## Background
A national rehabilitation service lends artificial limbs to its patients and pays for their repair. Some patients have lost both hands below the elbow, the right leg above the knee and the left leg below it. They need one matched set: two arms with powered hands worked by muscle signals, a right leg with a knee that controls its own resistance, and a left leg that works under the natural knee.

## Goals
- Wearers weigh up to 136 kg. Each foot stands a proof load of 2,700 N on heel or toe, after ISO 10328.
- The knee resists 100 N m when bent 20°, and bends at least 120° for kneeling. It still carries the wearer if its battery dies.
- The knee runs two days on a charge.
- Four fingers carry 25 kg without power, and close within 1.2 s.
- The wrist turns 1 kg held 70 mm off the forearm's line, half a turn within 2.5 s. It can also be set at least 25° up or down.
- The wearer takes off either hand with the other, without tools. Pulling alone must not free it.
- A knock on the back of a finger does no damage.

## Constraints
- 500 sets a year, at a works cost of about €14,000 each.
- At most 10 kg with shoes. The knee is at most 110 mm wide, to pass under trousers.
- Leg parts join by the standard four-screw pyramid, with 6° of alignment every way, and by 30 mm tube. The forearm ends in a 50 mm wrist ring. The arms run at 7.4 V, to suit the service's chargers.
- Rain and splashes, but no swimming.
- Clinics change batteries, hands, feet and fingers with hand tools.
- The maker is a machining and moulding works. It cannot laminate fibre.

The designer's answer:

## What the wearer asks of it
The foot's proof load is twice the heaviest wearer: 2 × 136 × 9.81 = 2,670 N, taken as 2,700 N. On the toe it acts 135 mm ahead of the knee's axis. That gives 2,700 × 0.135 = 365 N m, which presses the straight knee onto its stop. On the heel, square to the sole, it passes 55 mm behind that axis and bends the knee with 148 N m.

A 25 kg bag puts 61 N on each finger. At 20 mm from the knuckle that is 1.2 N m, to be held without current.

Neither of the wearer's hands is natural, so no daily task may need nimble fingers.

## Choices that set the layout

| Question | Taken | Rejected, and why |
|---|---|---|
| Knee resistance | oil damper behind the axle | friction drum: at 20 mm radius, 100 N m needs 5 kN of friction, or 17 kN of clamping at a coefficient of 0.3 |
| Finger motors | in the palm | in the finger: motor and spindle are 57.5 mm long, the first segment 40 mm |
| Hand release | ring held still while the wrist's own motor turns | hand-turned bayonet: the other artificial hand would have to grip and twist at once |
| Leg adapters | stainless steel 420 | titanium: over 40 % lighter, but the cost aim rules it out |
| Forearm shells | moulded glass-filled nylon | sintering each one: 500 sets a year can carry moulds |
| Sockets | made to each limb: sintered nylon for the legs, cast silicone for the arms | moulds, which give one size: a socket that doesn't fit can chafe, or come off and let the wearer fall |

## A knee that only brakes
The damper acts on a crank 26 mm from the axle and pivots 135 mm below it. At 20° of bend its lever is 20.6 mm, so 100 N m needs 4.9 kN. On a 24 mm bore (452 mm²) that is 108 bar. The reservoir's back pressure adds a little, so the body is sized for 125 bar.

The lever is 14.8 mm with the knee straight, where 100 N m would take 149 bar. It falls to 2.2 mm at 135°.

Two motor-driven rotary valves meter bending and stretching separately. The oil that the rod displaces goes to a sprung reservoir, which also pushes the knee straight. The body is 42 mm wide in a 45 mm channel. Frame, cell and rubber cover stay within 95 mm.

## One drive for ten digits
Every digit has the same 10 mm motor, M3 spindle, bronze nut and knuckle block. The motor's 40,000 rpm through 25:1 on a 0.5 mm pitch moves the nut 13.3 mm/s. On a mean lever of 8.1 mm that is 94°/s, so the fingers' 90° take 0.96 s unloaded.

The shortest lever is 6.5 mm, so the bag loads each spindle with 1.22 N m / 6.5 mm = 188 N. The thread's lead angle is 3.4°, low enough to lock itself.

The fingers' drive links are slotted and can only pull. A knock therefore folds the finger, by up to 65°, and leaves the spindle unloaded. A crossed link bends the middle joint by 100°.

## A hand taken off by the other hand
Four rows of balls lock the hand's plug in the wrist. A ring backs them, and a sprung pin bolts the ring. Gripping the ring presses a rubber button over that pin. The wrist motor then turns 20°, pockets come over the balls, and the hand pulls off.

Up-and-down flexion is set by hand. An oval button presses a 3 mm bar out of one of three notches: straight, and 30° either way.

## Sockets, adapters and feet
Leg sockets have 4 mm walls. An aluminium cup wedged in the lower end spreads the load. Just above it the toe load bends the wall with 374 N m / (π × 44.5² × 4 mm) = 15 MPa; sintered PA12 breaks at about 45 MPa.

An M12 bolt of class 10.9, tightened with 110 N m, holds the adapter to the cup with 55 kN; another holds the pyramid to the knee's head. At 45 kN the faces would open at 330 N m, and the toe load's 374 N m asks for 51 kN. The bolt's head alone would press on 110 mm² of aluminium with 500 MPa and sink in. A hardened washer, 18.4 mm wide, makes that 143 mm² and 384 MPa, against a yield of about 480 MPa. A 20 mm square boss takes the twist.

The pyramid's top edge is 9.2 mm off the axis. Tilted 7°, it reaches 13.4 mm in a cup of 13.5 mm radius.

The 30 mm tube below the right knee is turned in one with its receiver. Where the frame clamps it, the toe load bends it with 2,700 × 0.124 = 335 N m. Its 3 mm wall has a section modulus of 1,565 mm³, which gives 214 MPa; even soft 420 yields only at about 345 MPa.

Each foot is an 11 mm split C blade over a 5 mm sole plate. Both are carbon laminate, which we cannot make, so a composites works makes them to our drawing.

## What each axis needs and has

| Axis | Needs | Has |
|---|---|---|
| Knuckle | 1.2 N m held | self-locking spindle; drives with 150 N, 270 N at peak |
| Wrist rotation | 9.8 N × 70 mm = 0.69 N m | 0.3 N m through 3:1, 0.85 N m after losses; clutch slips at 1.4 N m |
| Wrist flexion | 245 N × 114 mm = 28 N m | bar at 11.5 mm: 2.4 kN on two 4 mm ribs, about 100 MPa |
| Thumb swing | about 0.18 N m to stretch its web (estimate) | 0.12 N m rated, 0.25 N m peak |
| Knee valves | about 0.03 N m (estimate) | 0.06 N m |

## Pieces, materials and processes

| Pieces | Material | Process and what it asks |
|---|---|---|
| Knee frame and head, damper body, palm chassis, knuckle blocks | aluminium 7075-T6 | milled; tool access from few sides |
| Wrist ring and coupling, socket anchors | aluminium 7075-T6 | turned, then drilled or milled |
| Pyramids, receivers, tube adapters | stainless 420 | turned; threads and flats follow |
| Foot mounts, knuckle caps | stainless 420; 316 | investment-cast |
| Forearm shells | PA6-GF30 | injection-moulded; battery wells and bulkheads are moulded apart, since a shell's core could not draw past them |
| Leg sockets | PA12 | sintered, each to its wearer's limb |
| Finger segments, hand covers | PA12 | sintered; no tool for their cross-facing pockets |
| Links, plates, washers | stainless 304 and 420, aluminium | laser-cut; small holes are drilled or reamed |
| Nuts, pistons, gland, wrist gear | phosphor bronze | milled or turned; gear hobbed |
| Inner arm sockets | silicone | cast one by one, each to its wearer's limb |
| Pads, boots, knee covers | rubber | pressed |

Motors, bearings, seals, cells, electrodes, slip rings, liner and air valves are bought.

## Leads and oil ways
Supply and data reach the hand through a slip ring on the wrist's axis, then pass just above the flexion axle. The thumb's lead lies in a loop. The damper's two motor leads bow outward so that it can swing. All oil stays inside the damper's body, so there are no hoses.

## Assembly and repair
Fingers are built as units and held by two screws each. The damper is filled under vacuum with its reservoir piston held 3 mm off the bulkhead. Spring and cap go in after the plugs. The socket's bolt goes in last, from inside, where it can be checked.

Two screws free an arm's battery lid. The knee's rubber cover has two halves that only butt together, since a bonded seam would have to be cut for each new cell. Two M4 screws at the joint hold both halves, and an M3 screw holds each at its lower end. Under them, six screws free the hood over the cell's plug, and four the cell's case. The leads lie there in butyl putty, which never sets and is pressed on afresh. A foot comes off at its pyramid's set screws.

## Check against the brief

| Target | Verdict |
|---|---|
| 2,700 N on heel or toe | not met yet by the right knee, whose damper isn't sized for the heel load; the rest is to be tested. The toe load gives 357 to 374 N m at the bolted adapter faces of both legs, which start to open at about 330 × 55 / 45 = 400 N m. That 7 % is less than a torque wrench's scatter, so the bolts' preload must be measured, or the faces widened. Each needle bearing in the knee sees about 6 kN, against a static rating of about 6.4 kN; a larger one must go in unless its maker agrees to that. The heel load would take 148 N m / 14.8 mm / 452 mm² = 221 bar in the straight knee's damper, which is sized for 125 bar: its body and valves have to be worked out for that, or its crank changed, before release |
| 100 N m at 20° | met: 125 bar gives about 110 N m |
| 120° of bend | met: 135°; the rubber calf cover folds over the last degrees |
| Safe with a dead battery | to be tested; a capacitor sets the bending valve for stance and opens the other |
| Two days on a charge | to be tested; about 250 mAh a day from 1,000 mAh |
| 25 kg without power | to be tested, at 188 N per spindle |
| Closing in 1.2 s | to be timed: 0.96 s unloaded, or 1.07 s at 6.6 V, under which the hand only opens; return spring and run-up come on top |
| Wrist: 1 kg at 70 mm, half turn in 2.5 s | met on the motor's ratings: 0.85 N m, 2 s |
| Wrist set 25° | met: 30° |
| Release by the other hand; no release by pulling | to be tested with wearers |
| Knocks on fingers | to be tested |
| 10 kg with shoes | estimated at 9.8 kg, which leaves little in hand; to be weighed. Leg sockets of glass-filled nylon would make it 10.1 kg |
| Knee 110 mm wide | met: 95 mm |
| Pyramid with 6°, 30 mm tube, 50 mm ring, 7.4 V | met, with 7° of tilt |
| Rain and splashes | not met yet, and to be tested once sealed: the knuckle openings and the arms' battery lids have close gaps but no seals. The lids need gaskets, and the hands' boards and motors a coating or seals; the model has none of these yet |
| Repair with hand tools | met for the arms' batteries, hands and feet, and for the knee's cell, which takes 14 screws; the putty round its leads is to be tested for splashes. Missed for fingers, since wrist boot and thumb web must be peeled off and bonded again. Both must be hooked or clamped on instead, and then tested for splashes. How to clamp the web's hem across the seam of the hand's covers has to be worked out; the model that follows doesn't have this yet, and isn't to be released without it |
| €14,000 | not costed; moulded shells, 420 steel adapters, one digit drive and one board for both hands serve it |

I see three more weak spots, all still open:
- Sockets made one by one are unproven here: the sintered leg sockets have to be tested for strength and airtightness, and costed along with the cast arm sockets. The forearm shells still come in one size, so a thicker arm needs another mould.
- A straight finger presses with only about 12 N at peak: 270 N × 6.5 mm over an effective 150 mm. The brief sets no such force, so the service has to say whether it is enough.
- The thumb's web overloads its motor briefly at full stretch, and it wears. The web must become easier to stretch, or the motor stronger, until the rated torque is enough.

design.py (build123d, millimetres) builds the pieces and their assembly, and ends with product, the parts list, where each made piece names the folder of its shop programs. Its other words: bodies: what moves as one, the first standing still; joins: how the copies of a body hold; joints: a tree, each at 0 in the pose drawn; stops: copies that meet at the end of a range; loops: pins that close a linkage; couples: gears, screws, belts and cables; springs: their two ends; cables: drawn only; order: each copy with the way it comes from, and how far; show: about six seconds of the product at work; stands: false if it is held, hung or bolted down; mounted: what a wall, door or bench holds; slings: cloth or cord fast to two bodies; bends: pressed aside as the other moves; yearly: how many are made in a year; spec: the ratings, loads, sizes and flows of such a product; drives: what moves each axis; tools: tool points with their payload. Part 1 of 5:

FILE: design.py
"""Four-limb prosthesis set: two myoelectric arms, a right above-knee leg with a hydraulic knee, a left below-knee leg."""

import math
from bisect import bisect
from functools import cache
from itertools import accumulate

from build123d import *


RIGHT_LEG_POSE = ((-451, 95, 226.1), 207, 12.5, -5)  # leg frames: top of the foot mount, x forward, z up the shin
LEFT_LEG_POSE = ((-140, -115, 232), 239, 21, -5)
RIGHT_ARM_POSE = ((-7, 404, 727), 261, -13, 57)  # arm frames: end of the forearm, x to the fingers, z out of the back of the hand
LEFT_ARM_POSE = ((136, 170, 734), 202, 0, -90)
WRIST_TURNED = {"right": 38, "left": 0}
KNEE_BENT = 64
FINGERS_BENT = {"right": (60, 60, 65, 65), "left": (33, 48, 48, 48)}
THUMB_OPENED = 2

# ---- Outer shapes. Rows: along, then from and to across, from and to in height, fullness, widest line
FOREARM_ROWS = [(-290, -47.3, 47.3, -80, 104, (4, 2.4), -19), (-255, -46.8, 46.8, -79, 88, (3.9, 2.4), -20), (-220, -46.3, 46.3, -78, 58, (3.5, 2.4), -21), (-190, -45.6, 45.6, -75, 32, (2.9, 2.3), -21),
                (-156, -43, 43, -69, 29.7, (2.4, 2.2), -20), (-120, -39, 39, -59, 29.1, 2.2), (-80, -34, 34, -46, 28.55, 2.1), (-40, -30, 30, -35, 28, 2), (0, -27.5, 27.5, -27.5, 27.5, 2)]
FOREARM_WALL, FOREARM_VENT, DRAFT = 2.5, ((-157, -48, 15), (0, -2, 1.2), 6, 25), 0.6  # the vent: start, direction, diameter, length
FOREARM_TRIM = [(5, 50), (-172, 50), (-188, 27, 12), (-248, 33, 16), (-265, 11, 18), (-221, -33, 80), (-176, -88), (5, -88)]
ARM_SOCKET_ROWS = [(-299, -39, 39, -41, 100, (3.2, 2.3), 8), (-259, -42, 42, -52, 88, (3.3, 2.4), -1), (-244, -43.3, 43.3, -63, 75, (3.3, 2.4), -7), (-220, -43.2, 43.2, -73, 52, (3.2, 2.4), -14),
                   (-190, -42, 42, -70, 27.5, (2.8, 2.3), -21), (-168, -34, 34, -60, 23, 2.2), (-134, -29, 29, -52, 19, 2.1)]  # its closed end
RIGHT_RIM = 12  # so much shorter is the right socket behind the elbow
ARM_SOCKET_WALL, ARM_BEAD = 2.6, 4.6  # the cuff ends in a round bead
ARM_SOCKET_ENDS = dict(start=(26, "dome"), end=(22, "dome"))
ARM_SOCKET_TRIM = [(-120, 50), (-178, 50), (-192, 29, 10), (-291, 47, 26), (-303, 14), (-303, -90), (-120, -90)]
PALM_SEAM = -5
PALM_ROWS = [(10, -22.5, 22.5, -22.5, 22.5, 2, 0), (24, -23, 24, -23, 21, 2.2, -1), (46, -29, 32, -27, 19, 3, -3), (70, -35, 36, -27, 17, (3.4, 3.3), -4),
             (96, -38, 38, -26, 16, (4, 3.3), -4), (110, -38, 38, -22, 14, (4, 3.3), -4), (120, -38, 38, -16, 10, (4, 3.3), -3)]
BACK_PANEL_ROWS = [(54, -25, 26, 4, 19.5, 4, 9), (76, -28, 29, 4, 19, 4, 9), (96, -30, 32, 4, 18, 4, 9), (104, -28, 32, 4, 16.5, 4, 9), (109, -24, 30, 4, 13, 4, 8)]
HOOD_ROWS, HOOD_FOOT, HOOD_LIFTS = [(-26, -5, 5, 2, 12.5, 2, 6), (-14, -8.5, 8.5, 2, 14.5, 2.3, 6), (-1.5, -9, 9, 2, 13.3, 2.5, 6)], 7.6, (0, 0.5, 1, 1.2)  # a scallop over each knuckle
WRIST_SEAM = [(28, -36), (55, 0, 22), (30, 36)]
BOOT_WALL, BOOT_LAP, BOOT_GRIP, CUFF_SEAM = (-1, 0.25), 3, 0.75, 20  # the wrist boot's two faces, from the covers' outside; a bead inside its lap is stretched over their edge
BOOT_NOTCH = (39, 60, 13.5, 24, 3)  # under the gaiter it clears the thumb's carrier as the wrist bends
# The gaiter's rows: along the hand, across the thumb, and out from its swing axis
GAITER_ROWS = [(28, 2, 12, -9, 3, 2, -3), (34, -7.5, 19.5, -14, 19, 2, 0), (40, -12.7, 22.3, -16.2, 28.5, 2, 2), (48, -17, 23.8, -17.7, 36.5, 2, 3.5), (56, -18.8, 24, -18, 40.6, 2.1, 4.5),
               (64, -19, 24, -18, 42, 2.2, 5), (71, -18.6, 23, -16, 41.9, 2.2, 6.5), (77, -17.2, 20.6, -10, 41.3, 2.3, 10), (82, -15, 17, 1, 40.5, 2.6, 17), (87, -12.9, 13.6, 10.5, 39.9, 3.1, 23),
               (93, -11.6, 11.6, 13.8, 39.4, 3.5, 25.5), (100, -10.7, 10.7, 14.4, 38.8, 3.6, 26)]
GAITER_WALL, GAITER_HEM, GAITER_CUFF, GAITER_GRIP = 1, (3.5, 2, 75), 4, 0.6  # the hem: its width, its height over the palm, and its end, just past the carrier's slot; the cuff is stretched over the thumb
THUMB_SECTIONS = [(-37, 16, 21.4, 3, -2.3), (-42, 18, 21.4, 6.5, -2.5), (-48, 18, 19.6, 7.5, -3.2)]  # along, width, height, corner, middle
THUMB_CORE = [(-48, 13.4, 14.8, 6, -4.5), (-63, 13.2, 14.4, 6, -3.2), (-69, 13, 12.6, 6, -1.9), (-78, 9, 4.5, 2, 1.2)]
THUMB_TIP_ROWS = [(-87, -8, 8, -3.5, 6.5, 2.2), (-71, -9.5, 9.5, -9, 5.8, 2.4), (-62, -9.5, 9.5, -12, 5.6, 2.4), (-48, -9, 9, -13, 6.6, 2.4)]
SOCKET_CLEAR = 0.1  # between a leg socket and its washer, so that the bolt squeezes only metal
# Leg rows run up z: height, back and front, right and left
THIGH_ROWS = [(67 + SOCKET_CLEAR, -24, 24, -24, 24, 2), (79, -35, 35, -35, 35, 2), (90, -43, 43, -43, 43, 2), (105, -50, 52, -50, 50, 2.1), (146, -62, 66, -63, 63, 2.2), (200, -68, 72, -69, 69, 2.2),
              (280, -75, 75, -75, 75, 2.2), (410, -84, 80, -82, 82, 2.2)]
THIGH_TRIM = [(-100, 50), (100, 50), (100, 362), (30, 366, 90), (-45, 404, 60), (-100, 404)]  # brim, low on the inner side
PROTECTOR_ROWS = [(-226, -38, 24, -26, 26, 2.4), (-188, -50, 30, -36, 36, 2.6), (-148, -61, 33, -42, 42, 2.8), (-109, -64, 35, -45, 45, 2.8), (-61, -57, 37, -43, 43, 2.8),
                  (-30, -50, 38, -44, 44, 2.8), (0, -47, 40, -45, 45, 2.8), (43, -47, 40, -45, 45, 2.8)]
PROTECTOR_ENDS, CALF_WALL = dict(end=(35, "flat")), 2.8
PROTECTOR_SEAM = [(-30, 59), (19, 29, 33), (12, -40, 90), (-29, -105, 100), (-20, -240)]  # it hooks over the cheek
CHEEK_AT, CHEEK, HEAD_WAY, CALF_NOTCH = (-17, 10), (32, 47.5, 15), 23, -88  # the cheek: radius, half width, shoulder
PROTECTOR_PANEL, PANEL_RIBS = [(21.5, -44), (22.5, -110, 200), (12, -210), (-4, -206), (-22, -108, 90), (15, -46)], (6, 3.5, 35)  # ribs: pitch, gap, slant
SHIN_CREASE = [(24, 6), (25, -110, 200), (15, -222)]  # it frames the ribbed panel
SHIN_ROWS = [(2 + SOCKET_CLEAR, -24, 24, -24, 24, 2), (14, -35, 35, -35, 35, 2), (25, -43, 43, -43, 43, 2), (42, -48, 50, -48, 51, 2.1), (92, -50, 62, -53, 59, 2.2), (140, -53, 71, -56, 65, 2.3),
             (180, -60, 77, -58, 69, 2.4), (230, -73, 80, -59.5, 71, 2.4), (275, -78, 82, -61, 72.5, 2.4)]
SHIN_TRIM = [(-80, -5), (92, -5), (92, 140), (55, 222, 60), (46, 266, 30), (-25, 266, 33), (-32, 152, 18), (-80, 144)]
RIM_CREST = [(-3.4, -3.6), (-2.2, -1.2), (-1.1, -0.25), (0, 0), (1.1, -0.25), (2.2, -1.2), (3.4, -3.6)]  # a leg socket's round edge, across its wall
ANKLE_LEVELS = [(0, 23, 32, 12), (-31, 32, 32, 17), (-47, 25, 32, 13.5)]  # height, nose, half width, corner facet
ANKLE_SIDE = [(-42, -5.5), (-21, 0), (11, 0), (40, -8), (40, -46), (18, -46), (-34, -30), (-42, -19)]
ANKLE_FLANK, ANKLE_DIP = [(23, 6), (27, -1), (30.5, -24.5), (26.7, -44)], 12  # half widths about a crease that dips toward the nose
SOLE_ROWS = [(-102, -42, 42, -211, -174, 7), (-40, -44, 44, -211, -175, 7), (0, -44, 44, -211, -177, 7), (60, -51, 49, -211, -179, 7), (105, -53, 54, -207, -178, 7),
             (194, -49, 53, -201.5, -175, 7)]
UPPER_ROWS = [(-100, -40, 40, -196, -84, (4, 6), -182), (-40, -42, 42, -196, -84, (3.6, 6), -182), (0, -42, 42, -196, -84, (2.8, 6), -184), (55, -48, 46, -196, -110, (2.4, 6), -185),
              (110, -51, 52, -196, -142, (2.8, 6), -186), (192, -47, 51, -194, -150, (3.2, 6), -179)]
FOOT_ROWS = [(-95, -35, 35, -181, -112, (5, 8), -165), (-40, -37, 37, -181, -112, (5, 8), -165), (0, -37, 37, -181, -116, (3.6, 8), -168), (55, -42, 41, -181, -132, (3.2, 8), -171),
             (110, -46, 46, -181, -146, (3.2, 8), -173), (185, -37, 45, -181, -156, (3.2, 8), -173)]
LACES = [(8, -86), (26, -91), (43, -101), (60, -112.5), (77, -123), (94, -133)]
LACE_LOOP = [(14, -78), (34, -160, 15), (-6, -160, 15), (5, -78)], [(10, -94), (27.5, -155, 10), (0, -155, 10)]  # outside and inside
LACE_ENDS, LACE_KNOT = [[(12, 2), (40, 9, 60), (86, 4)], [(12, -2), (34, -24, 40), (62, -30)]], (9, 0, -85)
SOLE_FLUTES = (84, 2.6, -196)  # round the tread: how many, width, top
SHOE_SEAMS = [[(-12, -106), (60, -143, 60), (104, -160, 9), (108, -135)], [(-44, -178), (-44, -142, 20), (-104, -128)], [(22, -180), (34, -134)], [(104, -163), (196, -160)]]  # eyestay, heel, quarter, toe cap
SOLE_STITCH, TOE_HOLES = [(-104, -181), (60, -186, 300), (110, -186, 300), (196, -181)], [(x, y) for x, count in ((122, 5), (136, 5), (150, 3)) for y in range(9 - 6 * count, 6 * count, 12)]
SHOE_COLLAR = [(-110, -98), (-86, -100, 10), (-55, -122, 30), (-22, -110, 20), (-4, -70), (-110, -70)]
SOCK_T = 1
SOCK_RIBS = (6, 2, -84)  # of the cuff: pitch, gap, lower end
SOCK_ROWS = [(-132, -82, -22, -27, 27, 3.4), (-109, -86, -18, -31, 31, 4), (-96, -82, -30, -31, 31, 5), (-82, -82, -43, -31, 31, 6), (-64, -86, -53, -31, 31, 6), (-44, -90, -58, -31, 31, 6)]
LEFT_SOCK_ROWS = [*SOCK_ROWS[:2], (-96, -83, -24, -31, 31, 5), (-82, -83, -30, -31, 31, 6), (-64, -86, -36, -31, 31, 6), (-44, -90, -40, -31, 31, 6), (-28, -89.5, -41, -31, 31, 6),
                  (-15, -84, -41, -31, 31, 6), (-4, -71, -41, -30, 30, 6)]
LEFT_SOCK_TOP = [(-30, -50), (-46, -44, 8), (-50, -5, 12), (-100, -5), (-100, 10), (-30, 10)]  # it rides up behind the ankle
LYING = Plane((0, 0, 0), x_dir=(1, 0, 0), z_dir=(0, 1, 0))  # forearm rows rise toward the upper arm
UPRIGHT = Plane((0, 0, 0), x_dir=(0, 0, 1), z_dir=(0, 1, 0))

# ---- Digit, about its knuckle: x to the tip, z to the back. Motor, nut and links
KNUCKLE_RANGE, THUMB_RANGE, SWING_RANGE = (-5, 85), 60, 75
BLOCK_HALF, BLOCK_TOP, BLOCK_SLOT, BLOCK_SCREWS, HEAD_R, NECK_Z = 5.5, 5, 0.5, (-16.5, -24.5), 7.8, -3.5
KNUCKLE_DOME, DOME_SEAT = (11.2, 7.8, 6.5), 6  # radius, half width and shoulder of the polished cap
SPINDLE = Pos(0, 0, -7.7) * Rot(0, 5, 0)  # it points at the lever's arc, so that the twin links pull along it
REAR_WALL, NECK_X, ROOF = (-31.6, -27.6), -7.7, 6  # these and the nut's sizes: in the spindle's frame
NUT_ENDS, NUT_HALF, NUT_FORK, LINK_Y = (-4.5, 2.5), 5.6, 3.2, 3.4
LEVER, LEVER_ANGLE, DRIVE_LINK, LOST_MOTION, PIN_SLOT = 9, -50, 16.6, 9.5, 2.15
ANCHOR, TIP_LEVER = (5.5, 50), (5, -48)  # radius and angle of the crossed link's two pins
FIRST_LENGTH, TIP_LENGTH, TIP_BEND, TIP_EYE = 40, 25, 20, 3.1
FINGER_HALF, FORK_HALF, MIDDLE_HALF, TONGUE_HALF = 8.2, 5.7, 7.5, 4
LINK_T, LINK_SLOT, LINK_WAY, LINK_EYE, LINK_HOLE = 1.5, 1.6, 1.9, 2.3, 2.05
RETURN_SPRING, RETURN_SEAT, RETURN_SLOPES, RETURN_SHOULDER = (5.4, 0.5), (11.5, 2), (13.5, 11), 13  # outside and wire; the shoulder: from the link's front eye
DOWEL, PIVOT, PIVOT_RUN, PRESS = 2, 3, 3.1, 0.03
PAD_D, PAD_LENGTH, STUB_D, STUB_LENGTH = 13, 20, 8, 14
DIGIT_MOTOR_D, DIGIT_MOTOR_LENGTH, SPINDLE_LENGTH, MOTOR_NOSE = 10, 36, 21.5, 6  # nose thread M6 x 0.5

# ---- Palm of the right hand, in the arm's frame; the left is its mirror image
KNUCKLES = {"index": (126, 28, 4), "middle": (126, 9.3, 1), "ring": (122, -9.3, -2), "little": (114, -28, -6)}  # x, y, splay
COVER_WALL, COVER_SETBACK = 1.7, 7.6
DECK, FLANGE = (4.2, 8.5), (14.6, 18.6)  # chassis
RIB_Y, RIB_END, RIB_Z, LEAD_WINDOW, BRACKET_PAD = (6, 10), 45, -2, 43.5, (38, 49.5, 6, 15)
CHASSIS_PLAN = [(38, -18.5, 2), (46, -20, 20), (84, -29, 20), (100.5, -31, 2), (102, -16.3, 3), (109, -15.3, 2), (109.6, 1, 3), (113.4, 3, 2), (112.4, 30.4, 2), (95, 29.3, 20), (50, 20.5, 20), (38, 20, 2)]
FLANGE_SCREWS = [(-12, -6), (12, -6), (0, -12)]
BACK_SCREWS, BACK_SCREW_LENGTH = [(41, -14.5), (41, 17.3), (103, 0)], 8
BRACKET_SCREWS, BRACKET_SEAT = [(41.2, 11.5), (46.6, 11.5)], 4.5
BRACKET_PINS, BRACKET_PIN_SLIP, BRACKET_PIN_DEPTH = [(40.3, 8.3), (47.3, 8.3)], 2.02, 4  # two pins take the thumb's twist on the chassis
PALM_SCREWS = [(55, 1), (66.5, 1)]
HAND_BOARD, HAND_BOARD_AT, HAND_BOARD_HOLES = (54, 38, 1), (71, 0, 9.2), [(-23.5, 0), (23.5, 0)]
KEYS = [(72, -14, 7), (72, 0, 7), (72, 14, 7), (77, -7, 3.6), (77, 7, 3.6)]  # three keys, two lamp windows
KEY_WEB, KEY_TOP, MOTOR_PLUGS = (13.2, 14.2), 19.6, (-14.7, -5.6, 17)
SWING_AXIS, SWING_BORE, THUMB_REACH, SWING_START = (60, 20, -16), 3.05, 27.5, 22
BRACKET_END, WORM_BOX, WORM_SCREWS = 70.5, 12, [(-2.5, -10.5), (2.5, -10.5)]  # the screws: across and along the worm gear's face
HUB_D, HUB_LENGTH, SLIP_SEAT = 5, 11.4, (6, 8)

# ---- Wrist flexion: a hinge that the oval button locks straight or 30 degrees either way. Inside
WRIST_AXIS, WRIST_FLEX, WRIST_AXLE, YOKE_HALF, YOKE_R, YOKE_TOP, LEAD_WAY = (28.5, -3.5), 30, 4, 5.95, 4.8, 11, (3.2, 0.55)  # the lead's way: diameter and height
LOCK_R, LOCK_BAR, LOCK_SLOT, LOCK_STROKE = 11.5, 3, 3.1, 3.3
BUTTON, BUTTON_Z, BUTTON_STEM, BUTTON_SPRING = (4.5, 8), (19.5, 24), 5, (6.8, 0.6)  # half axes of the oval; the spring: outside and wire
RIB_SIDE = [(RIB_END, RIB_Z), (36, RIB_Z, 4), (27, -13, 5), (17.8, 8.9, 3.6), (28.5, 12.2, 15), (39.5, DECK[1], 4), (RIB_END, DECK[1])]

# ---- Wrist, along z from the end of the forearm. Inside
RING_D, RING_LENGTH, WRIST_BEARING, WRIST_SCREW_Z = 50, 19.5, (25, 37, 7), -9.5  # 50 mm wrist ring; bearings 6805
COLLAR_D, COLLAR, PLUG_D, PLUG_END, BALL_Z, KEY_R, KEY_D = 48, (0.6, 9.6), 19, -6, 5.5, 16, 4
LOCK_BALL, LOCK_BALL_R, LOCK_BALLS, BALL_LIP = 4, 10.6, 3, (3.8, 9.9)  # a row of balls in each hole; a lip keeps them in when the hand is off
RELEASE_SEAT, RELEASE_Z, RELEASE_TURN, RELEASE_AT, LATCH_AT = LOCK_BALL_R + (LOCK_BALLS - 0.5) * LOCK_BALL, (1.6, 9.4), 20, 240, 75
BALL_POCKET, PLUNGER, LATCH_PIN, LATCH_STROKE = (6, 1.2), (4, 9), 2.8, 2.2
GRIP_FLUTE, RELEASE_DOME, RELEASE_FOOT = (3, 0.5, 15), (7.4, 4, 0.9), 14  # a flute: width, depth, degrees apart; the dome: diameter, height, wall
GEAR_MODULE, GEAR_TEETH, PINION_TEETH, BACKLASH = 0.5, 54, 18, 0.05
GEAR_CENTRES = GEAR_MODULE * (GEAR_TEETH + PINION_TEETH) / 2
GEAR_FACE, GEAR_SEAT, STUD_END = (-23, -19), 12, -28.6
DISC_SPRING, CLUTCH_NUT = (25, 12.2, 0.7, 0.93), (17, 4)  # DIN 2093 C 25, squeezed from 1.6 to 0.93: 600 N; nut M12 x 1
WRIST_PLATE_Z, PLATE_T, SPACER_R, SPACER_ANGLES, PLATE_PINS = -31, 1.5, 21.6, (60, 180, 300), (90, 270)
N20_FACE, WRIST_MOTOR_FACE, WRIST_MOTOR_LENGTH = (4, 9, 1.6), (6, 9.5, 2), 68  # a face: boss, screws apart, screw
ELBOW_SCREW, ELBOW_SEAT, ELBOW_HEAD = (-239, 11), 43.75, 46.3
FLANGE_NUT, NUT_PAD = (5, 12, 0.7), (14, 3.6)  # barrel, flange and its thickness; the flat pad of the socket that it clamps
NOSE_AT, NOSE_D, NOSE_HUB, BULKHEAD_T = (-123, -16.5, 0), 32, (39, 8), 3  # the socket's hollow spigot in a bulkhead of the shell, against pivoting on the elbow screws
WELL_AT, WELL_LEAN, WELL, LID, LID_SCREW = (-88, -2.2, -2.7), 40, (52.8, 22.6, -18, 25), (70, 28, 6), 31.5
ARM_BOARD, ARM_BOARD_Z, ARM_BOARD_HOLES = (68, 22, 1), 18, [(-LID_SCREW, 0), (LID_SCREW, 0)]  # right under the lid
BATTERY, LID_PAD = (52, 22, 34), (20, 16, 3)
ELECTRODE, ELECTRODE_AT, ELECTRODE_LEAN = (27, 18, 6), (-178, -19, 32.5), 17

# ---- Modular leg adapters: standard pyramid, four M8 set screws, 30 mm tubes
DOME_R, RIM_R, PYRAMID_TOP, PYRAMID_Z, PYRAMID_LEAN, PYRAMID_BASE, ROOT_R = 26, 17, 17.5, (5.4, 15), 14, -4, 2
PYRAMID_R, SKIRT_R, RECEIVER_BORE, RECEIVER_FLOOR, RECEIVER_TOP, GRIP_Z = 9.2, 19.5, 27, 16.5, 23, 11  # room to tilt 7 degrees every way
GRIP_SCREW = 8  # class 45H, in zinc-flake steel, at 15 N m
BOSS, BOSS_CORNER, BOSS_HEIGHT, BOSS_BLANK = 20, 4.5, 12, 25.2  # a square boss centres each adapter and takes the leg's twist
CENTRE_BOLT, CENTRE_BOLT_LENGTH, CENTRE_BOLT_SEAT, CENTRE_BOLT_WAY = 12, 16, 18, (12.5, 19)  # class 10.9 at 110 N m: 55 kN
BOLT_WASHER = (18.4, 1, 12.5)  # hardened; it keeps the bolt's head from sinking into the aluminium
FACE_RELIEF = (28, 0.3)  # an adapter bears on its rim alone, where its bolt keeps it shut under 400 N m
PYLON_D, PYLON_WALL, SLEEVE_D, TUBE_SEAT, SENSOR_WALL = 30, 2.5, 33.5, 21, 3
SHIN_SOCKET_Z, ADAPTER_LENGTH, CLAMP_LENGTH, COLLAR_HEIGHT = 190, 53, 48, 15
CLAMP_SLIT, SLIT = (2.5, 25), 1.6
SOCKET_WALL, VALVE_D, VALVE_WAY, ANCHOR_WASHER = 4, 22, 14, (46, 2)
SOCKET_FLOOR, FLOOR_PLATE, BOLT_CAP = 32, (76, 3), (22, 7)  # heights from the adapter's face
ANCHOR_CONE = [(19, 2), (19.1, 5.5), (22.5, 5.5), (30, 14), (37.5, 25), (40.5, SOCKET_FLOOR)]  # radius and height
THIGH_VALVE, SHIN_VALVE = ((10, 53, 113), (0.15, 1, -0.37)), ((3.9, -44, 30.5), (0.08, -1, -0.375))  # seat and the way it faces

# ---- Knee, about its axis. Frame, damper and electronics
KNEE_Z, KNEE_RANGE, HEAD_HALF, HEAD_TOP, AXLE_D, SLOT_RELIEF = 250, 135, 22, 38, 12, (-20, 6)
HEAD_SLOT, SLOT_R, NEEDLE_SEAT, STOP_Z, HEEL_FLAT, HEAD_NOSE = (-7.5, 42.5, 6.2), 31.5, 15.975, 10, (-4, 24), (22.3, 27)  # seat R6 for drawn cups in light metal
CAP_PEGS = [(28, y, 13.5) for y in (-12, 12)]
CRANK, TRUNNION_Z, DAMPER_PIN, DAMPER_PIN_SEAT = (26, 131), -135, 8, 7.97
FRAME_IN, FRAME_OUT, FRAME_WEB, FRAME_FLOOR, TUBE_TOP, FRAME_END = 22.5, 27.5, (20, 23), -190, -194, -224
BUMPER_AT, BUMPER_POCKET, GAUGE_STRIP, GAUGE_Z = (25, 0, STOP_Z), (3, 30, 4), (36, 8, 1.5), -152
PROTECTOR_SCREW, CALF_SCREW, FRONT_SCREW, FRAME_CLAMP = (1, -26), (-29, -4.5, -219.5), (20.5, 0, -214), (-23.5, -209)
PROTECTOR_SLEEVE = (6, 16, 4.3)  # outside, length, hole. The screw tightens on it, so that its tip stays out of the head's way
PROTECTOR_SEAT = FRAME_OUT + PROTECTOR_SLEEVE[1]
MAGNET, HALL_AT = (30, 2, 22), (0, FRAME_IN, -13)  # ring magnet round the axle: outside, thickness, hole
KNEE_BOARD, KNEE_BOARD_Z, KNEE_BOARD_HOLES = (82, 30, 1.2), -77.5, [(-37, 0), (37, 0)]
KNEE_PLUGS, VALVE_PLUG_Y = {"cell": (2, 1, 2.3), "coil": (-22, 1, 1.4), "angle": (2, -1, 1.5), "outer": (-10, 1, 1.6), "inner": (-10, -1, 1.6)}, 8.45  # along the board, its edge, width of the lead
HOOD, HOOD_LEVELS, HOOD_SCREWS, GASKET_WALL, GASKET_SQUEEZE = (88, 36, 4.5), (4.2, 6.5, 7.7), [(x, y) for x in (-32, 8, 36) for y in (-21, 21)], 2.5, 1.14  # levels: rim, roof, top
BEEPER_AT, SOUND_HOLE, SOUND_VENT = (27, -8), 2.5, (7, 0.3)
CELL, CELL_AT, CELL_SUNK, CELL_LEADS, LEAD_NOTCH, CELL_GASKET_T = (42, 30, 8), (-2.5, -FRAME_OUT, -66), 1.5, -9.5, (2.5, 1.3), 2
CASE, CASE_LEVELS, CASE_SCREWS, CASE_END, CASE_SEAT, CASE_EDGE = (48, 36, 5.1), (1.75, 8.3, 9.5), [(x, y) for x in (-27.2, 27.2) for y in (-9, 9)], 30.4, 3.5, 1

# ---- Damper, about its trunnions: cylinder above the bulkhead, sprung reservoir below it
DAMPER_ENDS, DAMPER_BORE, DAMPER_HALF, DAMPER_BACK, DAMPER_WAIST = (-52, 87), 24, 21, -27, (-23.5, 17)
BULKHEAD, VALVE_FACE, REFILL_AT = (1, 8), -10.5, (0, 0)
RESERVOIR_D, RESERVOIR_BORE, RESERVE, RESERVOIR_PISTON, CAP_THREAD, CAP_LENGTH, CAP_SEAT = 27, 22, 3, 7, 24, 4, 8  # M24 x 1
SPRING_WIRE, SPRING_D, SPRING_COILS, SPRING_FREE = 3.2, 21, 6, 47.5
GLAND_THREAD, GLAND_LENGTH, GLAND_SPIGOT, GLAND_BORE, GLAND_SEAT = 27, 19, 11, 10.05, 25  # M27 x 1
TRANSFER, TRANSFER_AT = (20, 3), (-8.8, -2.7, 65)  # a crescent that joins the rod side to both galleries
PASSAGE_TOP, PASSAGE_D, GALLERY_D, CHECK_SEAT, CHECK_VALVE, PORT_D, PORT_PLUG, FILLER_DEPTH = 78, 3.8, 4.2, 50, (5, 6), 3, 4, 7.5
SPOOL_D, SPOOL_PLAY, SPOOL_LENGTH, SPOOL_BORE, SPOOL_SEAL, SPOOL_COLLAR = 6, 0.01, 27, 3, 3.7, -2.1
WINDOW_D, WINDOW_Z, METER_Z, BALANCE_Z = 2.5, -0.85, (-0.5, -0.1), (0.9, 1.9)  # heights from the inlet's centre
METER_FLOOR = [(20, 0.55), (52, 0.25), (85, 0)]  # a metering slit: degrees from its window, and depth
COUPLER_D, COUPLER_T, DOG, VALVE_SHAFT = 8, 4, (2.5, 1.3), 7.5
VALVE_SHUT, STOP_PIN_R, STOP_SLOT, VALVE_PLATE_T, VALVE_GAP, SPOOL_WASHER = 120, 5.2, 2.5, 4, 10, 0.5
VALVE_COVER, VALVE_COVER_WALL, VALVE_LEAD = [(DAMPER_HALF, -28), (16.8, -42), (15.1, -51)], 1.3, ((7, 13.4, -25), (1, 0, 0.5))  # half widths and heights; where a lead leaves
SEAL_GROOVE, SEAL_D, SEAL_LIP, GLAND_SEAL = (-18, -12.7), 18, 16, -15
ROD_D, ROD_LENGTH, ROD_PILOT, PISTON_LENGTH, EYE_SHANK = 10, 78, 3, 10, 15
PISTON_SEAL, RESERVOIR_SEAL, GUIDE_Z, GUIDE_RING, CROWN, STEM = 6.5, 2.2, 1.3, (20.9, 2.5), (17, 2.5), (9, 5)  # the last three: diameter and height
SPOOLS, GALLERY, PORTS, VALVE_PLATE_SCREWS = [(-19, -7.5, 0), (-19, 7.5, -90)], (-19, 0), (-0.8, 10), [(-19, -17), (-19, 17)]  # a spool: place, and the way to its inlet

# ---- Foot, in the leg's frame. Springs inside the shoe
BLADE_T, BLADE_HALF, BLADE_SLOPE, BLADE_TOP, BLADE_SPLIT = 11, 25, 14, -22, -56
BLADE_HEAD, BLADE_HEEL, TOE_TOP = [(16.5, -BLADE_T / 2), (-87.5, -BLADE_T / 2, 22.5)], (-57.5, -139, 78.5), -162
TREAD = Pos(2, 0, -3) * Rot(0, 3, 0)  # sole plate, shell and shoe, tipped by the heel's height
BLADE_TOE = [(84, -164.5, 150), (134, -164.5)]
SOLE_T, SOLE_HALF = 5, 27
SOLE_LINE = [(-86, -172.5), (-44, -172.5, 150), (-5, -168.5, 150), (46, -172.5, 150), (172, -172.5)]
MOUNT_BOLTS, TOE_BOLTS = [(x, y) for x in (-18, 6) for y in (-17, 17)], [(118, -13), (118, 13)]
MOUNT_ENDS, MOUNT_CORNER, MOUNT_POCKET = (-38, 20), 8, (-27, 15, 11, -8)  # the pocket: from, to, half width, roof
FOOT_FLEX, FLEX_AT = 4, (-80, -37)  # 17 mm at the toe


def cross_section(x, y0, y1, z0, z1, n, mid, slope, side):
    """The outline across X at x: y0 to y1 wide at height mid, z0 to z1 high. n: 2 an ellipse, 3 full, 6 nearly square; (above, below) if they differ. Both halves lean in from mid by slope, the draft."""
    y, half, edges = (y0 + y1) / 2, (y1 - y0) / 2, []
    for high, power in zip((z1 - mid, z0 - mid), n if isinstance(n, tuple) else (n, n)):
        if abs(high) < 1e-6:
            edges.append(Edge.make_line((x, y1, mid), (x, y0, mid)))
            continue
        lean = min(slope * abs(high), 0.6 * half)
        turns = [k * math.pi / 400 for k in range(401)]
        rise = [abs(math.sin(t)) ** (2 / power) if 0 < k < 400 else 0 for k, t in enumerate(turns)]
        fine = [Vector(x, y + (half - lean * r) * math.copysign(abs(math.cos(t)) ** (2 / power), math.cos(t)), mid + high * r) for t, r in zip(turns, rise)]
        run = [0, *accumulate((b - a).length for a, b in zip(fine, fine[1:]))]
        spots = [(bisect(run, s := run[-1] * k / 12) - 1, s) for k in range(1, 12)]
        points = [fine[0], *(fine[i] + (fine[i + 1] - fine[i]) * ((s - run[i]) / (run[i + 1] - run[i])) for i, s in spots), fine[-1]]
        ways = [Vector(0, -lean, way * high).normalized() * (run[-1] / 12) for way in (1, -1)]
        edges.append(Edge.make_spline(points, ways, parameters=list(range(13)), scale=False))
    return Wire([edges[side < 0], Edge.make_line((x, y0, mid), (x, y1, mid))] if side else edges)


def rounded(s, depth, how):
    """Rows that close the end s over depth: a "dome", a barrel about "y" or "z" (which narrows at its tip, for draft), or "flat" with an edge of that radius."""
    x, y0, y1, z0, z1, n, mid = s
    y, out = (y0 + y1) / 2, []
    for f in (0.12, 0.2, 0.3, 0.4, 0.5, 0.6, 0.7, 0.8, 0.87, 0.93, 0.97, 0.99, 1):
        fy, fz = {"dome": (f, f), "y": (1, f), "z": (f, 1 - (1 - f) ** 4 * 1.3), "flat": (1, 1)}[how]
        edge = abs(depth) * (1 - f) * (how == "flat")
        out.append((x + depth * (1 - math.sqrt(1 - f * f)), y + (y0 - y) * fy + edge, y + (y1 - y) * fy - edge, mid + (z0 - mid) * fz + edge, mid + (z1 - mid) * fz - edge, n, mid))
    return out


def even(rows):
    """Rows at even steps, on curves that pass through the given ones and never overshoot them: a loft through uneven sections bulges."""
    flat = [(*r[:5], *(r[5] if isinstance(r[5], tuple) else (r[5], r[5])), r[6]) for r in rows]
    steps = [math.hypot(b[0] - a[0], max(abs(v - u) for u, v in zip(a[1:5], b[1:5]))) for a, b in zip(flat, flat[1:])]
    rates = [[(v - u) / h for u, v in zip(a, b)] for a, b, h in zip(flat, flat[1:], steps)]
    slopes = [rates[0], *([2 * p * q / (p + q) if p * q > 0 else 0 for p, q in zip(a, b)] for a, b in zip(rates, rates[1:])), rates[-1]]
    out, count = [], min(max(round(sum(steps) / 15), 20), 40)
    for i in range(count):
        s, k = i * sum(steps) / (count - 1), 0
        while k < len(steps) - 1 and s > steps[k]:
            s, k = s - steps[k], k + 1
        t, h = s / steps[k], steps[k]
        r = [(1 + 2 * t) * (1 - t) ** 2 * a + t * (1 - t) ** 2 * h * p + t * t * (3 - 2 * t) * b + t * t * (t - 1) * h * q for a, b, p, q in zip(flat[k], flat[k + 1], slopes[k], slopes[k + 1])]
        out.append((*r[:5], (r[5], r[6]), r[7]))
    return out


def walled(rows, wall):
    slope = lambda k, i: (rows[min(k + 1, len(rows) - 1)][i] - rows[max(k - 1, 0)][i]) / (rows[min(k + 1, len(rows) - 1)][0] - rows[max(k - 1, 0)][0])
    return [(r[0], *(r[i] + wall * math.hypot(1, slope(k, i)) * (1 if i % 2 else -1) for i in range(1, 5)), *r[5:]) for k, r in enumerate(rows)]


def laid(rows, wall, start, end, past):
    rows = [(*r[:5], r[5] if len(r) > 5 else 2.5, r[6] if len(r) > 6 else (r[3] + r[4]) / 2) for r in rows]
    rows = walled(rows, wall)
    for way, how in ((1, start), (-1, end)):
        first, rest = (rows[0], rows[1:]) if way > 0 else (rows[-1], rows[-2::-1])
        first = (first[0] + way * (wall if how else -past * bool(wall)), *first[1:])
        rows = ((rounded(first, way * max(how[0] - wall, 1), how[1]) if how else [first]) + rest)[::way]
    return even(rows)


def body(rows, wall=0.0, start=None, end=None, side=0, past=1.0, draft=1.5, at=Plane.XY):
    """A smooth solid along X through rows (x, y0, y1, z0, z1, n, mid); n and mid may be left off; mid = z0 (a flat bottom) is for solid bodies with square or dome ends only.
    start, end: (depth, "dome", "y", "z" or "flat") closes that end inside the first or last x, round or with an edge radius, and the next row lies further in than depth; None cuts it square and leaves it open.
    With wall: the room inside, which runs past an open end. side: 1 or -1 gives only what lies above or below mid; a room then reaches 1 past it, so that a half shell is the one less the other. at: where X, Y and Z lie."""
    rows = [(*r[:6], r[6] - side * bool(wall)) for r in laid(rows, wall, start, end, past)]
    near = [(rows[max(k - 1, 0)], rows[min(k + 1, len(rows) - 1)]) for k in range(len(rows))]
    steep = [min(math.hypot(1, max(abs(b[1] - a[1]), abs(b[2] - a[2])) / (b[0] - a[0])), 4) for a, b in near]
    return Solid.make_loft([at * cross_section(*r, math.tan(math.radians(draft)) * s, side) for r, s in zip(rows, steep)])


def rounded_wire(points, close=True):
    """A path in the XY plane through (u, v) or (u, v, corner radius)."""
    corners, ends, edges = [Vector(p[0], p[1]) for p in points], [], []
    for k, (p, here) in enumerate(zip(points, corners)):
        if len(p) < 3 or not p[2]:
            ends.append((here, None, here))
            continue
        back, on = (corners[k - 1] - here).normalized(), (corners[(k + 1) % len(points)] - here).normalized()
        half = math.acos(back.dot(on)) / 2
        leg = p[2] / math.tan(half)
        ends.append((here + back * leg, here + (back + on).normalized() * (p[2] / math.sin(half) - p[2]), here + on * leg))
    for k, (first, middle, last) in enumerate(ends):
        if middle is not None:
            edges.append(Edge.make_three_point_arc(first, middle, last))
        following = ends[(k + 1) % len(ends)][0]
        if (close or k + 1 < len(ends)) and (following - last).length > 1e-6:
            edges.append(Edge.make_line(last, following))
    return Wire(edges)


def outline(points):
    return Face(rounded_wire(points))


def oblong(u0, u1, v0, v1, r=0):
    return [(u0, v0, r), (u1, v0, r), (u1, v1, r), (u0, v1, r)]


def band(line, t):
    """The outline of a strip of thickness t along a middle line."""
    points, sides = [Vector(p[0], p[1]) for p in line], {1: [], -1: []}
    runs = [(b - a).normalized() for a, b in zip(points, points[1:])]
    for k, p in enumerate(line):
        a, b = runs[max(k - 1, 0)], runs[min(k, len(runs) - 1)]
        left = Vector(-a.Y - b.Y, a.X + b.X) * (t / 2 / (1 + a.dot(b)))
        for s, side in sides.items():
            side.append((p[0] + s * left.X, p[1] + s * left.Y, p[2] - s * math.copysign(t / 2, a.cross(b).Z) if len(p) > 2 else 0))
    return sides[1] + sides[-1][::-1]


def prism(axis, points, start, stop, mode=Mode.ADD, at=Location()):
    """Extrudes an outline along an axis. Its points are (y, z) for X, (x, z) for Y and (x, y) for Z."""
    plane = {"X": Plane.YZ.offset(start), "Y": Plane.XZ.offset(-start), "Z": Plane.XY.offset(start)}[axis]
    return extrude(at * (plane * outline(points)), amount=stop - start, dir=way(at, AXES[axis]), mode=mode)


def drafted(points, start, stop, taper=DRAFT, mode=Mode.ADD):
    """Extrudes an outline along z; it narrows on its way by the taper."""
    return extrude(Plane.XY.offset(start) * outline(points), amount=abs(stop - start), dir=Z if stop > start else NZ, taper=taper, mode=mode)


def turned(profile, mode=Mode.ADD, at=Location()):
    """Revolves (radius, z) points about z."""
    return revolve(at * (Plane.XZ * outline(profile)), Axis(spot(at), way(at, Z)), mode=mode)


def peg(start, along, d, length, mode=Mode.ADD, at=Location()):
    return extrude(at * Face(Wire.make_circle(d / 2, Plane(start, z_dir=along))), amount=length, dir=way(at, along), mode=mode)


def bore(start, along, d, depth, at=Location()):
    return peg(start, along, d, depth, Mode.SUBTRACT, at)


def tapped(start, along, d, depth, drilled=0):
    """A thread at its major diameter; a blind one has its tap drill beyond it."""
    bore(start, along, d, depth)
    if drilled:
        bore(start, along, d - PITCH[d], drilled)


def bar(d, z0, z1, edge=0.3, hole=0):
    """The profile of a round bar or ring with broken outer edges."""
    return [(hole / 2, z0), (d / 2 - edge, z0), (d / 2, z0 + edge), (d / 2, z1 - edge), (d / 2 - edge, z1), (hole / 2, z1)]


def polar(r, degrees):
    return r * math.cos(math.radians(degrees)), r * math.sin(math.radians(degrees))


def aim(start, along, x_dir=None):
    """The place whose z points along."""
    return Location(Plane(start, x_dir=x_dir, z_dir=along))


def spot(place, point=(0, 0, 0)):
    return tuple((place * Pos(*point)).position)


def way(place, direction):
    return tuple((Vector(spot(place, direction)) - place.position).normalized())


def posed(place, heading, pitch, roll):
    return Pos(*place) * Rot(0, 0, heading) * Rot(0, -pitch, 0) * Rot(roll, 0, 0)


def other_side(piece):
    with BuildPart() as mirrored:
        add(piece.mirror(Plane.XZ))
    return mirrored.part


X, Y, Z, NX, NY, NZ = (1, 0, 0), (0, 1, 0), (0, 0, 1), (-1, 0, 0), (0, -1, 0), (0, 0, -1)
AXES = {"X": X, "Y": Y, "Z": Z}
PITCH = {1.6: 0.35, 2: 0.4, 2.5: 0.45, 3: 0.5, 4: 0.7, 5: 0.8, 6: 1, 8: 1.25, 12: 1.75}


# ---- Linkage of a digit, for a knuckle angle
def by_spindle(along, above=0):
    return spot(SPINDLE, (along, 0, above))[::2]


def nut_position(bent):
    x, z = polar(LEVER, LEVER_ANGLE - bent)
    along, _, above = spot(SPINDLE.inverse(), (x, 0, z))
    return along - math.sqrt(DRIVE_LINK ** 2 - above ** 2)


def tip_pin(bent, middle):
    return Vector(polar(FIRST_LENGTH, -bent)) + Vector(polar(TIP_LEVER[0], TIP_LEVER[1] - bent - middle))


COUPLING_LINK = (tip_pin(KNUCKLE_RANGE[0], 0) - Vector(polar(*ANCHOR))).length


def middle_angle(bent):
    back = Vector(polar(*ANCHOR)) - Vector(polar(FIRST_LENGTH, -bent))
    spread = math.acos((back.length ** 2 + TIP_LEVER[0] ** 2 - COUPLING_LINK ** 2) / (2 * back.length * TIP_LEVER[0]))
    return (TIP_LEVER[1] - bent - math.degrees(math.atan2(back.Y, back.X) + spread) + 180) % 360 - 180


def return_spring_ends(bent):
    """Its seat in the first segment, and the shoulder of the coupling link."""
    pin = tip_pin(bent, middle_angle(bent))
    x, z, _ = pin + (Vector(polar(*ANCHOR)) - pin) * (RETURN_SHOULDER / COUPLING_LINK)
    return Vector(spot(Rot(0, bent, 0) * RETURN_PLACE)), Vector(x, 0, z)


def knuckle_place(finger, side=1):
    x, y, splay = KNUCKLES[finger]
    return Pos(x, side * y, 0) * Rot(0, 0, side * splay)


def cross_hole(x, z, d, half=40):
    bore((x, -half, z), Y, d, 2 * half)


RETURN_PLACE, RETURN_WAY = (Pos(RETURN_SEAT[0], 0, RETURN_SEAT[1]) * Rot(0, 90 + slope, 0) for slope in RETURN_SLOPES)
PAD_PLACE = Pos(TIP_LENGTH, 0, 0) * Rot(0, 90 + TIP_BEND, 0)
WELL_PLACE = aim(WELL_AT, (0, *polar(1, -WELL_LEAN)), X)
ELECTRODE_PLACES = [aim((*ELECTRODE_AT[:2], s * ELECTRODE_AT[2]), (math.tan(math.radians(ELECTRODE_LEAN)), 0, s), (1, 0, -s * math.tan(math.radians(ELECTRODE_LEAN)))) for s in (1, -1)]
BULKHEAD_PLACE = aim(NOSE_AT, NX, Y)
WRIST = aim((0, 0, 0), X, NY)
WRIST_SCREW_PLACES = [aim((*polar(27.4, a), WRIST_SCREW_Z), (*polar(1, a), 0)) for a in range(30, 360, 60)]
CARRIER_PLACE = Pos(*SWING_AXIS) * Rot(-90 - SWING_START, 0, 0) * Pos(0, 0, THUMB_REACH) * Rot(0, 0, 180)
GAITER_PLACE = Pos(0, *SWING_AXIS[1:]) * Rot(-90 - SWING_START, 0, 0)
LOCK_AT = (WRIST_AXIS[0], WRIST_AXIS[1] + LOCK_R)
BALL_ANGLES = (30, 120, 210, 300)


# ---- Digits
def make_knuckle_block():
    back, front = REAR_WALL
    nut_way = [(*by_spindle(u, w), r) for u, w, r in ((NECK_X, 3.5, 0.5), (NECK_X, ROOF, 1.6), (front, ROOF, 1.6), (front, -4.6, 0.5), (back, -4.6, 0.5), (back, 8, 1))]
    with BuildPart() as block:
        prism("Y", [(-30, BLOCK_TOP), (-6.05, BLOCK_TOP, 1.6), (-3.24, HEAD_R, HEAD_R), (HEAD_R, HEAD_R, HEAD_R), (HEAD_R, -0.41), (2.5, NECK_Z, 3), *nut_way], -BLOCK_HALF, BLOCK_HALF)
        prism("Y", oblong(BLOCK_SLOT, 10, -5, 10), -LINK_SLOT / 2, LINK_SLOT / 2, Mode.SUBTRACT)
        cross_hole(0, 0, PIVOT)
        cross_hole(*polar(*ANCHOR), DOWEL)
        tapped(spot(SPINDLE, (back - 1, 0, 0)), way(SPINDLE, X), MOTOR_NOSE, 6)
        for x in BLOCK_SCREWS:
            tapped((x, 0, BLOCK_TOP), NZ, 2, 6)
    return block.part


def make_drive_nut():
    back, front = NUT_ENDS
    with BuildPart() as nut:
        prism("Y", oblong(back, front, -2.8, ROOF - 0.05, 1.7)[2:] + [(back, -2.8, 0.8), (front, -2.8, 0.8)], -NUT_HALF, NUT_HALF)
        for y in (-LINK_Y, LINK_Y):
            prism("Y", oblong(-6, 4, -4, NUT_FORK), y - LINK_SLOT / 2, y + LINK_SLOT / 2, Mode.SUBTRACT)
        cross_hole(0, 0, DOWEL)
        tapped((back, 0, 0), X, 3, front - back)
    return nut.part


def link_plan(length, eyes, waist=2.6):
    with BuildSketch() as plan:
        with Locations((length / 2, 0)):
            Rectangle(length, waist)
        for x, r in zip((0, length), eyes):
            with Locations((x, 0)):
                Circle(r)
        fillet([v for v in plan.vertices() if abs(abs(v.Y) - waist / 2) < 0.01], 2)
    return plan.sketch


def make_thumb_link():
    plan = link_plan(DRIVE_LINK, (LINK_EYE, LINK_EYE))
    with BuildPart() as link:
        extrude(plan, amount=LINK_T)
        for x in (0, DRIVE_LINK):
            bore((x, 0, 0), Z, LINK_HOLE, LINK_T)
    return link.part


def make_drive_link():
    """It only pulls. A knock folds the finger by 65 degrees while the nut's pin runs free in the slot."""
    with BuildPart() as link:
        with BuildSketch():
            with Locations((DRIVE_LINK / 2, 0)):
                SlotCenterToCenter(DRIVE_LINK, 2 * LINK_EYE)
            with Locations((LOST_MOTION / 2, 0)):
                SlotCenterToCenter(LOST_MOTION, PIN_SLOT, mode=Mode.SUBTRACT)
        extrude(amount=LINK_T)
        bore((DRIVE_LINK, 0, 0), Z, LINK_HOLE, LINK_T)
    return link.part


def make_coupling_link():
    """The return spring slips over its small eye and pushes on its shoulders."""
    plan, x, (d, wire) = link_plan(COUPLING_LINK, (2, 2.6)), COUPLING_LINK - RETURN_SHOULDER, RETURN_SPRING
    side = [(x - 4, 1), (x - 2, d / 2 - wire - 0.2), (x, d / 2 - wire - 0.2), (x, d / 2 + 0.1), (x + 1, d / 2 + 0.1), (x + 3, 1)]
    with BuildPart() as link:
        extrude(plan, amount=LINK_T)
        prism("Z", side + [(u, -v) for u, v in side[::-1]], 0, LINK_T)
        bore((0, 0, 0), Z, LINK_HOLE, LINK_T)
        bore((COUPLING_LINK, 0, 0), Z, PIVOT_RUN, LINK_T)
    return link.part


def make_return_spring(bent):
    """0.4 N/mm, 28 long when free: 3.5 N on the open finger, twice what its weight asks, and 6.5 N on the closed one."""
    (seat, shoulder), (d, wire) = return_spring_ends(bent), RETURN_SPRING
    return make_round(d, (shoulder - seat).length, d - 2 * wire)

def make_first_segment():
    lever = polar(LEVER, LEVER_ANGLE)
    with BuildPart() as segment:
        for x, width, height, r in ((3, 15.8, 13.6, 3), (14, 15.6, 14.4, 5), (26, 14.4, 13.6, 5), (37, 14.6, 11.6, 3)):
            with BuildSketch(Plane.YZ.offset(x)):
                RectangleRounded(width, height, r)
        loft()
        prism("Y", [(-7, 7, 6.9), (7, 7, 6), (11.5, -9.9, 3.4), (3, -9.9, 3), (-7, -5.2, 6.5)], -FINGER_HALF, FINGER_HALF)
        peg((FIRST_LENGTH, -MIDDLE_HALF, 0), Y, 12, 2 * MIDDLE_HALF)
        # Forks for the knuckle block and the tip segment; the first is the extension stop
        prism("Y", [(2.7, -12), (3.4, -3.2), (8.9, -0.6), (8.9, 12), (-12, 12), (-12, -12)], -FORK_HALF, FORK_HALF, Mode.SUBTRACT)
        prism("Y", oblong(FIRST_LENGTH - 8.4, FIRST_LENGTH + 8, -9, 9), -TONGUE_HALF - 0.25, TONGUE_HALF + 0.25, Mode.SUBTRACT)
        prism("Y", [(33, -9), (34.6, -2.2, 1), (36.7, -1.2, 0.5), (38.2, -3.35, 3.3), (42.3, -3.35, 3), (47, 3), (47, -9)], -9, 9, Mode.SUBTRACT)
        prism("Y", oblong(-12, 9.6, DOME_SEAT, 12), -9, 9, Mode.SUBTRACT)  # seat for the cap
        # Ways for the coupling link, its spring and the two drive links
        prism("Y", [(0, 6.3), (9, 6.3), (33, 1.8), (33, -5.7), (13, -3.2), (0, -2.6)], -LINK_WAY / 2, LINK_WAY / 2, Mode.SUBTRACT)
        bore((0, 0, 0), Z, RETURN_SPRING[0] + 0.5, 3, RETURN_PLACE)
        bore((0, 0, 3), Z, RETURN_SPRING[0] + 1.6, 20, RETURN_WAY)
        for y in (-LINK_Y, LINK_Y):
            prism("Y", [(0, -12), (0, -2.6), (8.5, -4.7, 2), (8.5, -12)], y - LINK_WAY / 2, y + LINK_WAY / 2, Mode.SUBTRACT)
        cross_hole(0, 0, PIVOT_RUN)
        cross_hole(FIRST_LENGTH, 0, PIVOT_RUN)
        cross_hole(*lever, DOWEL)
    return segment.part


def knuckle_barrel(over=0, mode=Mode.ADD, at=Location()):
    r, half, shoulder = (size + over for size in KNUCKLE_DOME)
    turned([(0, -half), (r, -half, shoulder), (r, half, shoulder), (0, half)], mode, at * Rot(90, 0, 0))


def knuckle_dome():
    with BuildPart() as whole:
        knuckle_barrel()
        prism("Z", oblong(-12, 12, -12, 12), -12, DOME_SEAT, Mode.SUBTRACT)
    return whole.part


def knuckle_room():
    with BuildPart() as room:
        turned([(0, -FORK_HALF), (HEAD_R + 0.3, -FORK_HALF, 0.6), (HEAD_R + 0.3, FORK_HALF, 0.6), (0, FORK_HALF)], at=Rot(90, 0, 0))
    return room.part


def make_knuckle_cap():
    """A polished dome that bridges the first segment's fork. It takes knocks, and covers the block and its link as the finger bends."""
    whole, room = knuckle_dome(), knuckle_room()
    with BuildPart() as cap:
        add(whole)
        add(room, mode=Mode.SUBTRACT)
    return cap.part


def pad_stub(at):
    turned([(0, -1), (STUB_D / 2, -1), (STUB_D / 2, STUB_LENGTH, 3), (0, STUB_LENGTH)], at=at)


def make_tip_segment():
    lever = polar(*TIP_LEVER)
    with BuildPart() as segment:
        for plane, width, height, r in ((Plane.YZ.offset(3), 14.8, 12.4, 3.5), (Plane.YZ.offset(13), 14.2, 13.2, 5), (Plane(spot(PAD_PLACE), Y, way(PAD_PLACE, Z)), PAD_D, PAD_D, 6.2)):
            with BuildSketch(plane):
                RectangleRounded(width, height, r)
        loft()
        for start in (TONGUE_HALF, -TONGUE_HALF - 5):
            prism("Y", [(0, -9), (8.2, -9), (6.2, 3.6, 5), (2.6, 7.5), (0, 7.5)], start, start + 5, Mode.SUBTRACT)
        pad_stub(PAD_PLACE)
        peg((0, -TONGUE_HALF, 0), Y, 11.6, 2 * TONGUE_HALF)
        prism("Y", [(-1, 0), (-1, -5.6), (lever[0] - 1, lever[1] - TIP_EYE, 3), (lever[0] + 3, lever[1] - TIP_EYE, 3), (11, -4.5), (11, 0)], -TONGUE_HALF, TONGUE_HALF)  # eye for the link's pin
        prism("Y", [(-8, 3), (-2.4, 0), (6.8, 0), (6.8, -9), (-8, -9)], -LINK_WAY / 2, LINK_WAY / 2, Mode.SUBTRACT)
        cross_hole(0, 0, PIVOT)
        cross_hole(*lever, PIVOT)
    return segment.part


def pad_outside():
    with BuildPart() as outside:
        turned([(0, 0), (PAD_D / 2, 0), (PAD_D / 2 - 0.7, PAD_LENGTH, 5.5), (0, PAD_LENGTH)])
    return outside.part


def pad_room():
    with BuildPart() as room:
        turned([(0, 0), (STUB_D / 2 + 0.05, 0), (STUB_D / 2 + 0.05, STUB_LENGTH, 3), (0, STUB_LENGTH)])
    return room.part


def make_finger_pad():
    with BuildPart() as pad:
        add(pad_outside())
        add(pad_room(), mode=Mode.SUBTRACT)
    return pad.part


def headed_pin(head, length):
    r = (PIVOT + PRESS) / 2
    with BuildPart() as pin:
        turned([(0, -length), (r - 0.2, -length), (r, 0.5 - length), (r, 0), (head / 2, 0), (head / 2, 0.5), (head / 2 - 0.3, 0.8), (0, 0.8)])
    return pin.part


def make_knuckle_pin():
    return headed_pin(11, 2 * FINGER_HALF)


def make_middle_pin():
    return headed_pin(7, 2 * MIDDLE_HALF)


def make_digit_motor():
    with BuildPart() as motor:
        turned(bar(DIGIT_MOTOR_D, -DIGIT_MOTOR_LENGTH, 0))
        peg((0, 0, 0), Z, MOTOR_NOSE, 3.6)
        bore((0, 0, -4), Z, 3.06, 8)
        for z in (-13, -33):  # gearhead, motor, Hall counter
            turned(oblong(4.7, 6, z - 0.2, z + 0.2), Mode.SUBTRACT)
    return motor.part


def make_digit_spindle():
    with BuildPart() as spindle:
        turned(bar(3, -4, SPINDLE_LENGTH))
    return spindle.part


def make_thumb_carrier():
    foot = -THUMB_REACH - 5
    with BuildPart() as carrier:
        prism("Y", [(6, 6, 5.9), (-4, 6, 5), (-10.3, -7, 3.5), (-6, -14, 4), (-6, foot), (6, foot)], -FINGER_HALF, FINGER_HALF)
        prism("X", [(-FINGER_HALF, 7), (-FINGER_HALF, -14, 3), (-5, -19, 4), (-5, foot, 4.9), (5, foot, 4.9), (5, -19, 4), (FINGER_HALF, -14, 3), (FINGER_HALF, 7)], -12, 8, Mode.INTERSECT)
        prism("X", oblong(-FORK_HALF, FORK_HALF, -11.6, 12, 2.1), -12, 8, Mode.SUBTRACT)
        cross_hole(0, 0, PIVOT_RUN)
        cross_hole(*polar(LEVER, LEVER_ANGLE - KNUCKLE_RANGE[1]), DOWEL)
        bore((6, 0, -THUMB_REACH), NX, SWING_BORE, 12)
        bore((-6, 0, -THUMB_REACH), X, *SLIP_SEAT)
    return carrier.part


def flatted_bore(length):
    """Up z, for the 3 mm shaft of a gear motor."""
    hole = Face(Wire.make_circle(SWING_BORE / 2)) - outline(oblong(-2, 2, SWING_BORE / 2 - 0.5, 2))
    extrude(hole, amount=length, dir=Z, mode=Mode.SUBTRACT)


def swing_hub_blank():
    with BuildPart() as hub:
        turned(bar(HUB_D - 0.04, 0, HUB_LENGTH))
    return hub.part


def make_swing_hub():
    """It runs in the bracket and keeps the grip off the motor's shaft. A tolerance ring drives the carrier, and slips at 0.6 N m under a knock"""
    with BuildPart() as hub:
        add(swing_hub_blank())
        flatted_bore(HUB_LENGTH)
    return hub.part


def thumb_loft(sections, ruled=False):
    with BuildPart() as form:
        for x, width, height, r, z in sections:
            with BuildSketch(Plane.YZ.offset(x)):
                with Locations((0, z)):
                    RectangleRounded(width, height, r)
        loft(ruled=ruled)
    return form.part


def thumb_outside(less=0):
    sections = [(x, width - 2 * less, height - 2 * less, r - less, z) for x, width, height, r, z in THUMB_SECTIONS]
    joint, (x, width, height, r, z) = thumb_loft(sections), sections[0]
    with BuildPart() as outside:
        add(joint)
        prism("X", oblong(-width / 2, width / 2, z - height / 2, z + height / 2, r), x, -12.5)
    return outside.part


def make_thumb_shell():
    outside, core = thumb_outside(), thumb_loft(THUMB_CORE, True)
    with BuildPart() as shell:
        add(outside)
        add(core)
        prism("X", oblong(-NUT_HALF - 0.3, NUT_HALF + 0.3, -11.4, BLOCK_TOP, 0.3), REAR_WALL[0] - 0.6, -12, Mode.SUBTRACT)
        bore((REAR_WALL[0] - DIGIT_MOTOR_LENGTH - 0.4, 0, 0), X, DIGIT_MOTOR_D + 0.5, 60, SPINDLE)
        prism("Y", [(-12, -6), (-12, -12.1), (-32, -12.1), (-63, -9.4), (-63, -6)], -1.2, 1.2, Mode.SUBTRACT)  # way for the motor's lead
        for x in BLOCK_SCREWS:
            bore((x, 0, 9), NZ, 2.3, 5)
            bore((x, 0, BLOCK_TOP + 1.4), Z, 4.4, 3)
    return shell.part


def thumb_tip_outside():
    return body(THUMB_TIP_ROWS, start=(8, "dome"), draft=0)


def make_thumb_tip():
    """The outer phalanx: a broad rubber pad that tapers and curls back."""
    core = thumb_loft(THUMB_CORE, True)
    with BuildPart() as tip:
        add(thumb_tip_outside())
        add(core, mode=Mode.SUBTRACT)
    return tip.part


def gaiter_form(wall=0):
    (x, *first), *rest = walled(GAITER_ROWS, wall)
    return Solid.make_loft([cross_section(*row, 0, 0) for row in [(x + min(wall, 0), *first), *rest]])
